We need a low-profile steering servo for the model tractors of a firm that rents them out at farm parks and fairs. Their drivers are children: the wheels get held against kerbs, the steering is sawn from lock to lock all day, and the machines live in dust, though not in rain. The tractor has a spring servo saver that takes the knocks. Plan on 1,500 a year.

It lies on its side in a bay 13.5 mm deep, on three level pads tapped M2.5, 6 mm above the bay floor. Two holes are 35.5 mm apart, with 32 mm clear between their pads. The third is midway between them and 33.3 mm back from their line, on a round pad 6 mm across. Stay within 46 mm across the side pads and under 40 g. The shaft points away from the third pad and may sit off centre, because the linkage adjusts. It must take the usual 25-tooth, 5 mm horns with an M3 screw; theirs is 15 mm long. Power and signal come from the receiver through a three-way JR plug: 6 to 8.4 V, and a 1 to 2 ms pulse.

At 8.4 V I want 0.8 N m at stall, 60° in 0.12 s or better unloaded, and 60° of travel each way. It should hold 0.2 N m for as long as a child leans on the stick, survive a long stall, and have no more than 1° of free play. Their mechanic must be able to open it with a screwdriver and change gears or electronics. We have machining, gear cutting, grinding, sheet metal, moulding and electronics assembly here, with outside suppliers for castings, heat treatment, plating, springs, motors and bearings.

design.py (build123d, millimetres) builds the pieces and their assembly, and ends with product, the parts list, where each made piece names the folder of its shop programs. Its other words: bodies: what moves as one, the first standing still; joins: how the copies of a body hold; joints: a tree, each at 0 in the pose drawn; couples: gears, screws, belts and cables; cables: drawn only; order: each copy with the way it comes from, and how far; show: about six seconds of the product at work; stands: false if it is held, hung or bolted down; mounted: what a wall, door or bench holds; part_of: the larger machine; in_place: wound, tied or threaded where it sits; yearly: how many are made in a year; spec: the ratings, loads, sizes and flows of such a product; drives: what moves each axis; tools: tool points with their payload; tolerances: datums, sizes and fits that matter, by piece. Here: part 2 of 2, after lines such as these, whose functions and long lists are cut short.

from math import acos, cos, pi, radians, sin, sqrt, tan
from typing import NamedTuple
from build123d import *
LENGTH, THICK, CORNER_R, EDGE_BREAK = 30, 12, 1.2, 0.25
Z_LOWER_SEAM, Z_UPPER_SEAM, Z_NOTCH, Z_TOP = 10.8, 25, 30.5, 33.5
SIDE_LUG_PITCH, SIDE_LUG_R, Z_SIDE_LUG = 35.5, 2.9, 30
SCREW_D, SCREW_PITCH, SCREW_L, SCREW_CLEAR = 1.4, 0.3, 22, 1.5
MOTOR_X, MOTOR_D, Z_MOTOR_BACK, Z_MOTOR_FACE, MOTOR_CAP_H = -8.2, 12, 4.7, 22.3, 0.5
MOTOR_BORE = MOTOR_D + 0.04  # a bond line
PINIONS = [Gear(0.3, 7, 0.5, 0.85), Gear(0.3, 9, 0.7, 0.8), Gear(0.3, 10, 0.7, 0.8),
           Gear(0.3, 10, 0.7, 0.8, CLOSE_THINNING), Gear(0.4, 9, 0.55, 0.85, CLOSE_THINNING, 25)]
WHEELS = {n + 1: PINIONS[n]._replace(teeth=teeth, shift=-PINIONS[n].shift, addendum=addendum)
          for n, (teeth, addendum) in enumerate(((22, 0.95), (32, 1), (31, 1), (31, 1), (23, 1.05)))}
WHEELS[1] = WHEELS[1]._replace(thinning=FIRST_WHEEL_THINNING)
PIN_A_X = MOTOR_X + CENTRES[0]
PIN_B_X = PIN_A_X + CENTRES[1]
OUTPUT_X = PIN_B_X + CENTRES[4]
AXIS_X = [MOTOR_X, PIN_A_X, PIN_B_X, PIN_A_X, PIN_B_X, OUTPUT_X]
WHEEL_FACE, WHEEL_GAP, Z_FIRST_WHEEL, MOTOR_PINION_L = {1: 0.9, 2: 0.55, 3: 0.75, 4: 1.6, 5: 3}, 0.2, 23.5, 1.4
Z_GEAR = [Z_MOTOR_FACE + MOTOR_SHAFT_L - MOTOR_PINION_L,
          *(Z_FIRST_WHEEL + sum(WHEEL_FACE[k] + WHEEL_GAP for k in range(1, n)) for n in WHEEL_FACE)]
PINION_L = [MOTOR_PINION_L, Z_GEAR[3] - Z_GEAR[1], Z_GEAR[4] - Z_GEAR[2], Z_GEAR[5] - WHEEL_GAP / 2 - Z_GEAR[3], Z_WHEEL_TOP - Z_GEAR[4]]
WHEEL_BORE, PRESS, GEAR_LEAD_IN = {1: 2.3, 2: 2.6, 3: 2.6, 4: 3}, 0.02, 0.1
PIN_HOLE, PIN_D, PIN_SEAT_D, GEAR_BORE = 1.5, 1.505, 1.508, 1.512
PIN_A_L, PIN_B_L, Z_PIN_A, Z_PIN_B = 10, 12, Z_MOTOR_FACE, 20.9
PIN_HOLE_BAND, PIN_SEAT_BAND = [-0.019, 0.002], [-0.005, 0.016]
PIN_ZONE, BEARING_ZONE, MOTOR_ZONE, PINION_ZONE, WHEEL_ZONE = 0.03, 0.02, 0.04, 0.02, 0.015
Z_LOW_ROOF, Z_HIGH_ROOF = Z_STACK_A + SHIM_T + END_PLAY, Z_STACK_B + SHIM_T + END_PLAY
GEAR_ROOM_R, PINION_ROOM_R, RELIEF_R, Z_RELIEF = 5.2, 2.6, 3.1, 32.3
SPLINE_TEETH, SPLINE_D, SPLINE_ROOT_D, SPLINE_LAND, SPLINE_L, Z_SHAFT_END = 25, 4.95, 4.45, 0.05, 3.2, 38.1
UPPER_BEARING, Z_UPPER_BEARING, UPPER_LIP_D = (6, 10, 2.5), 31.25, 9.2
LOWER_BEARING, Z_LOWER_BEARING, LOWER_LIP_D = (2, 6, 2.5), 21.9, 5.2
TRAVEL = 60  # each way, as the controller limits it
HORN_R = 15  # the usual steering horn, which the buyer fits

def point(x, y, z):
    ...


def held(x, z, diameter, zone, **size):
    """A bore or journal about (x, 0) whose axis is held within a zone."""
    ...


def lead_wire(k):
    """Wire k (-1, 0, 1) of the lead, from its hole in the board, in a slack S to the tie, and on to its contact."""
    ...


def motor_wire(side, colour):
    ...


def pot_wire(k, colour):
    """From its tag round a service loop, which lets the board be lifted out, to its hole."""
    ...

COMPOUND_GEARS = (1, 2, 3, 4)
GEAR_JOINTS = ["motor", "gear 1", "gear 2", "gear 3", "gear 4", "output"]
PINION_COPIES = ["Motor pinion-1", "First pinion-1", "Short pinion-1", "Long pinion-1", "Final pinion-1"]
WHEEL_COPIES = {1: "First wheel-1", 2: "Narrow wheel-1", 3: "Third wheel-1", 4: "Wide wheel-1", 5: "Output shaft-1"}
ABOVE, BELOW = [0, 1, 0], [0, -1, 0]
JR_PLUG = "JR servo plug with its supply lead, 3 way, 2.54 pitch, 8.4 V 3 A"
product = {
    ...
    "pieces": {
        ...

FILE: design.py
        "Case screw": {"bought": "pan head screw M1.4x22, cross recess, with locking patch", "finish": "nickel", "material": "steel", "threads": [
            {"male": True, "d": SCREW_D, "pitch": SCREW_PITCH, "from": [0, 0, -SCREW_L + 6], "to": [0, 0, -SCREW_L]}]},
        "Horn screw": {"bought": "ISO7045 M3x5", "finish": "blackened steel"},  # takes threadlocker once the horn is on
        "Lead tie": {"bought": "miniature cable tie 1.8 x 71", "finish": "white plastic", "material": "PA6", "grams": 0.04},
        "Plug housing": {"bought": JR_PLUG, "finish": "#2a2a2c plastic", "material": "PBT-GF30", "grams": 0.25},
        "Plug contact": {"bought": JR_PLUG, "finish": "gold", "material": "phosphor bronze", "grams": 0.06},
        "Lead band": {"bought": "elastic band 1.3 x 1.3, 16 across", "finish": "black rubber", "material": "rubber", "grams": 0.09},
    },
    "bodies": {
        "case": ["Middle section-1"],
        "motor": ["Motor rotor-1", "Motor pinion-1"],
        **{GEAR_JOINTS[n]: [PINION_COPIES[n], WHEEL_COPIES[n]] for n in COMPOUND_GEARS},
        "output": ["Output shaft-1", "Horn screw-1", "Upper inner ring-1", "Lower inner ring-1", "Potentiometer rotor-1"],
    },
    "joins": [
        ["Motor can-1", "Middle section-1", "glue"],
        ["Potentiometer body-1", "Middle section-1", "glue"],
        ["Control board-1", "Middle section-1", "glue"],  # dabs of silicone on the ledge, which peel for service
        ["Thermal fuse-1", "Motor can-1", "glue"],  # the same silicone; its legs are soldered to the board
        ["Insulating film-1", "Bottom cover-1", "glue"],
        ["Motor gasket-1", "Motor cap-1", "glue"],
        ["Motor pinion-1", "Motor rotor-1", "press"],
        ["Gear pin-1", "Middle section-1", "press"],
        ["Long gear pin-1", "Middle section-1", "press"],
        *[[WHEEL_COPIES[n], PINION_COPIES[n], "weld"] for n in COMPOUND_GEARS],  # by laser, before hardening
    ],
    "joints": [
        {"name": "output", "type": "hinge", "on": "case", "moves": "output", "at": point(OUTPUT_X, 0, Z_UPPER_BEARING), "axis": ABOVE, "range": [-TRAVEL, TRAVEL]},
        *[{"name": name, "type": "hinge", "on": "case", "moves": name, "at": point(AXIS_X[n], 0, Z_GEAR[n]), "axis": ABOVE} for n, name in enumerate(GEAR_JOINTS[:5])],
    ],
    "couples": [{"follows": GEAR_JOINTS[n], "drive": GEAR_JOINTS[n + 1], "ratio": -WHEELS[n + 1].teeth / PINIONS[n].teeth,
                 "between": [PINION_COPIES[n], WHEEL_COPIES[n + 1]]} for n in (4, 3, 2, 1, 0)],
    # Stall torque is 4.4 mNm, after the drop in lead and bridge, x 274 x 0.68, the efficiency of the greased train at a friction of 0.1
    # A third of that can be held steadily: a smooth 0.56 A puts 1.9 W into the warm winding, which settles near 85 C, the case near 65 C
    "drives": [{"joint": "output", "by": ["Motor can-1", "Motor rotor-1"], "rated": 0.27, "peak": 0.8, "speed": 590, "brake": False}],
    "tools": [{"on": "Output shaft-1", "at": point(OUTPUT_X + HORN_R, 0, Z_SHAFT_END), "payload_kg": 1.8}],
    # Each gear is rolled against a master on its finished bore or journals, for run-out and tooth thickness
    "tolerances": {
        "Middle section": {"features": [
            *(held(x, z + PIN_HOLE / 2 - Z_LOWER_SEAM, PIN_HOLE, PIN_ZONE, size=PIN_HOLE_BAND) for x, z in ((PIN_A_X, Z_PIN_A), (PIN_B_X, Z_PIN_B))),
            held(OUTPUT_X, Z_LOWER_BEARING + 1 - Z_LOWER_SEAM, LOWER_BEARING[1], BEARING_ZONE, size="H7"),
            held(MOTOR_X, Z_MOTOR_FACE - 1 - Z_LOWER_SEAM, MOTOR_BORE, MOTOR_ZONE, size="H7")],
            "datums": [[0, (GEAR_ROOM_R + THICK / 2) / 2, Z_UPPER_SEAM - Z_LOWER_SEAM], [OUTPUT_X, 0, Z_LOWER_BEARING + 1 - Z_LOWER_SEAM], [0, THICK / 2, 1]]},
        "Top cover": {"features": [
            *(held(x, z + 1 - Z_UPPER_SEAM, PIN_SEAT_D, PIN_ZONE, size=PIN_SEAT_BAND) for x, z in ((PIN_A_X, Z_LOW_ROOF), (PIN_B_X, Z_HIGH_ROOF))),
            held(OUTPUT_X, Z_UPPER_BEARING + 1 - Z_UPPER_SEAM, UPPER_BEARING[1], BEARING_ZONE, size="H7")]},
        "Output shaft": {"features": [held(0, z + 1 - Z_GEAR[5], bearing[0], WHEEL_ZONE) for bearing, z in ((UPPER_BEARING, Z_UPPER_BEARING), (LOWER_BEARING, Z_LOWER_BEARING))]},
        **{WHEEL_COPIES[n].removesuffix("-1"): {"features": [held(0, WHEEL_FACE[n] / 2, WHEEL_BORE[n], WHEEL_ZONE)]} for n in COMPOUND_GEARS},
        **{PINION_COPIES[n].removesuffix("-1"): {"features": [held(0, PINION_L[n] / 2, GEAR_BORE, PINION_ZONE)]} for n in COMPOUND_GEARS},
    },
    "stands": False,
    "mounted": ["Top cover-1", "Bottom cover-1"],
    # Rail VBAT: 6 to 8.4 V from the receiver through plug and lead to J1 and on through the thermal fuse F1, 1.65 A at stall; pulling the plug stops the drive
    # Rail +3V3: regulator U2 on the board, 7 mA for the controller U1, the gates, the thermistor and the potentiometer
    # Command: the lead's third wire, through R1 to the capture timer of U1
    # Motor: MOSFET bridge Q1 to Q4 (5 A), each switch on a pin of its own, two wires from J2 to its tags
    # The bridge switches at 80 kHz and lets the current circulate between pulses, so it is smooth; both low sides on brake the motor
    # U1 is bought programmed: it closes the position loop, cuts the current to a third after 0.6 s of stall,
    # and switches the motor off while the thermistor R3, beside the motor's wall, reads over 80 C
    # Potentiometer: three wires to J3, its wiper to an analogue input of U1
    "cables": [*(lead_wire(k) for k in (-1, 0, 1)), motor_wire(-1, "black"), motor_wire(1, "red"), pot_wire(-1, "red"), pot_wire(0, "white"), pot_wire(1, "black")],
    "order": [
        {"put": ["Middle section-1"]},
        # The pins are pressed before the motor goes in: the long one to its floor, the short one down to an anvil in the motor's bore
        {"put": ["Gear pin-1", "Long gear pin-1"], "from": ABOVE, "travel": 8},
        {"group": "motor", "steps": [{"put": ["Motor can-1", "Motor cap-1", "Motor rotor-1"]}, {"put": ["Motor pinion-1"], "from": ABOVE, "travel": 4},
                                     {"put": ["Motor gasket-1"], "from": BELOW, "travel": 4}]},
        {"put": ["@motor"], "from": BELOW, "travel": 16},
        {"put": ["Lower outer ring-1", "Lower inner ring-1"], "from": ABOVE, "travel": 8},
        {"put": ["Shim-1", "Shim-2"], "from": ABOVE, "travel": 11},
        # Pins, shims, bores and all teeth are coated with lithium EP grease with MoS2, NLGI 1, as they go in: 0.15 g in all
        *[step for n in COMPOUND_GEARS for step in (
            {"group": GEAR_JOINTS[n], "steps": [{"put": [PINION_COPIES[n]]}, {"put": [WHEEL_COPIES[n]], "from": BELOW, "travel": 3}]},
            {"put": [f"@{GEAR_JOINTS[n]}"], "from": ABOVE, "travel": 11})],
        {"put": ["Shim-3", "Shim-4"], "from": ABOVE, "travel": 6},
        {"put": ["Output shaft-1"], "from": ABOVE, "travel": 16},
        # The same grease fills the room between this bearing and the cover's roof
        {"put": ["Upper outer ring-1", "Upper inner ring-1"], "from": ABOVE, "travel": 8},
        {"put": ["Top cover-1"], "from": ABOVE, "travel": 14},
        # Turned over in a nest, with the shaft at neutral
        {"put": ["Potentiometer body-1", "Potentiometer rotor-1"], "from": BELOW, "travel": 14},
        {"group": "bottom", "steps": [{"put": ["Bottom cover-1"]}, {"put": ["Insulating film-1"], "from": ABOVE, "travel": 12},
                                      {"put": ["Strain relief-1"], "from": BELOW, "travel": 5}]},
        # The lead, bought with its plug, is fed in at the strain relief's nose, soldered to the board and tied
        {"put": ["Plug housing-1", "Plug contact-1", "Plug contact-2", "Plug contact-3"], "from": [0, 0, 1], "travel": 15},
        {"group": "board", "steps": [{"put": ["Control board-1"]}, {"put": ["Thermal fuse-1"], "from": BELOW, "travel": 6}]},
        {"put": ["@board"], "from": BELOW, "travel": 10},
        {"put": ["Lead tie-1"], "in_place": "tied"},
        # The cover slides up the lead as far as the tie, and down it again for service
        {"put": ["@bottom"], "from": BELOW, "travel": 12},
        {"put": [f"Case screw-{k}" for k in (1, 2, 3, 4)], "from": ABOVE, "travel": 28},
        {"put": ["Horn screw-1"], "from": ABOVE, "travel": 6},
        {"put": ["Lead band-1"], "in_place": "wound"},  # stretched twice over the coil
    ],
    "show": [{"move": {"output": TRAVEL}, "seconds": 1.5}, {"move": {"output": -TRAVEL}, "seconds": 2.5}, {"move": {"output": 20}, "seconds": 1.3}, {"move": {"output": 0}, "seconds": 0.7}],
    "spec": {"grams": 32, "volts": 8.4, "loads": [{"joint": "output", "newton_metres": 0.8}],
             "mates": [["Top cover-1", f"holes {SIDE_LUG_PITCH}"], ["Output shaft-1", "M3"]]},
}
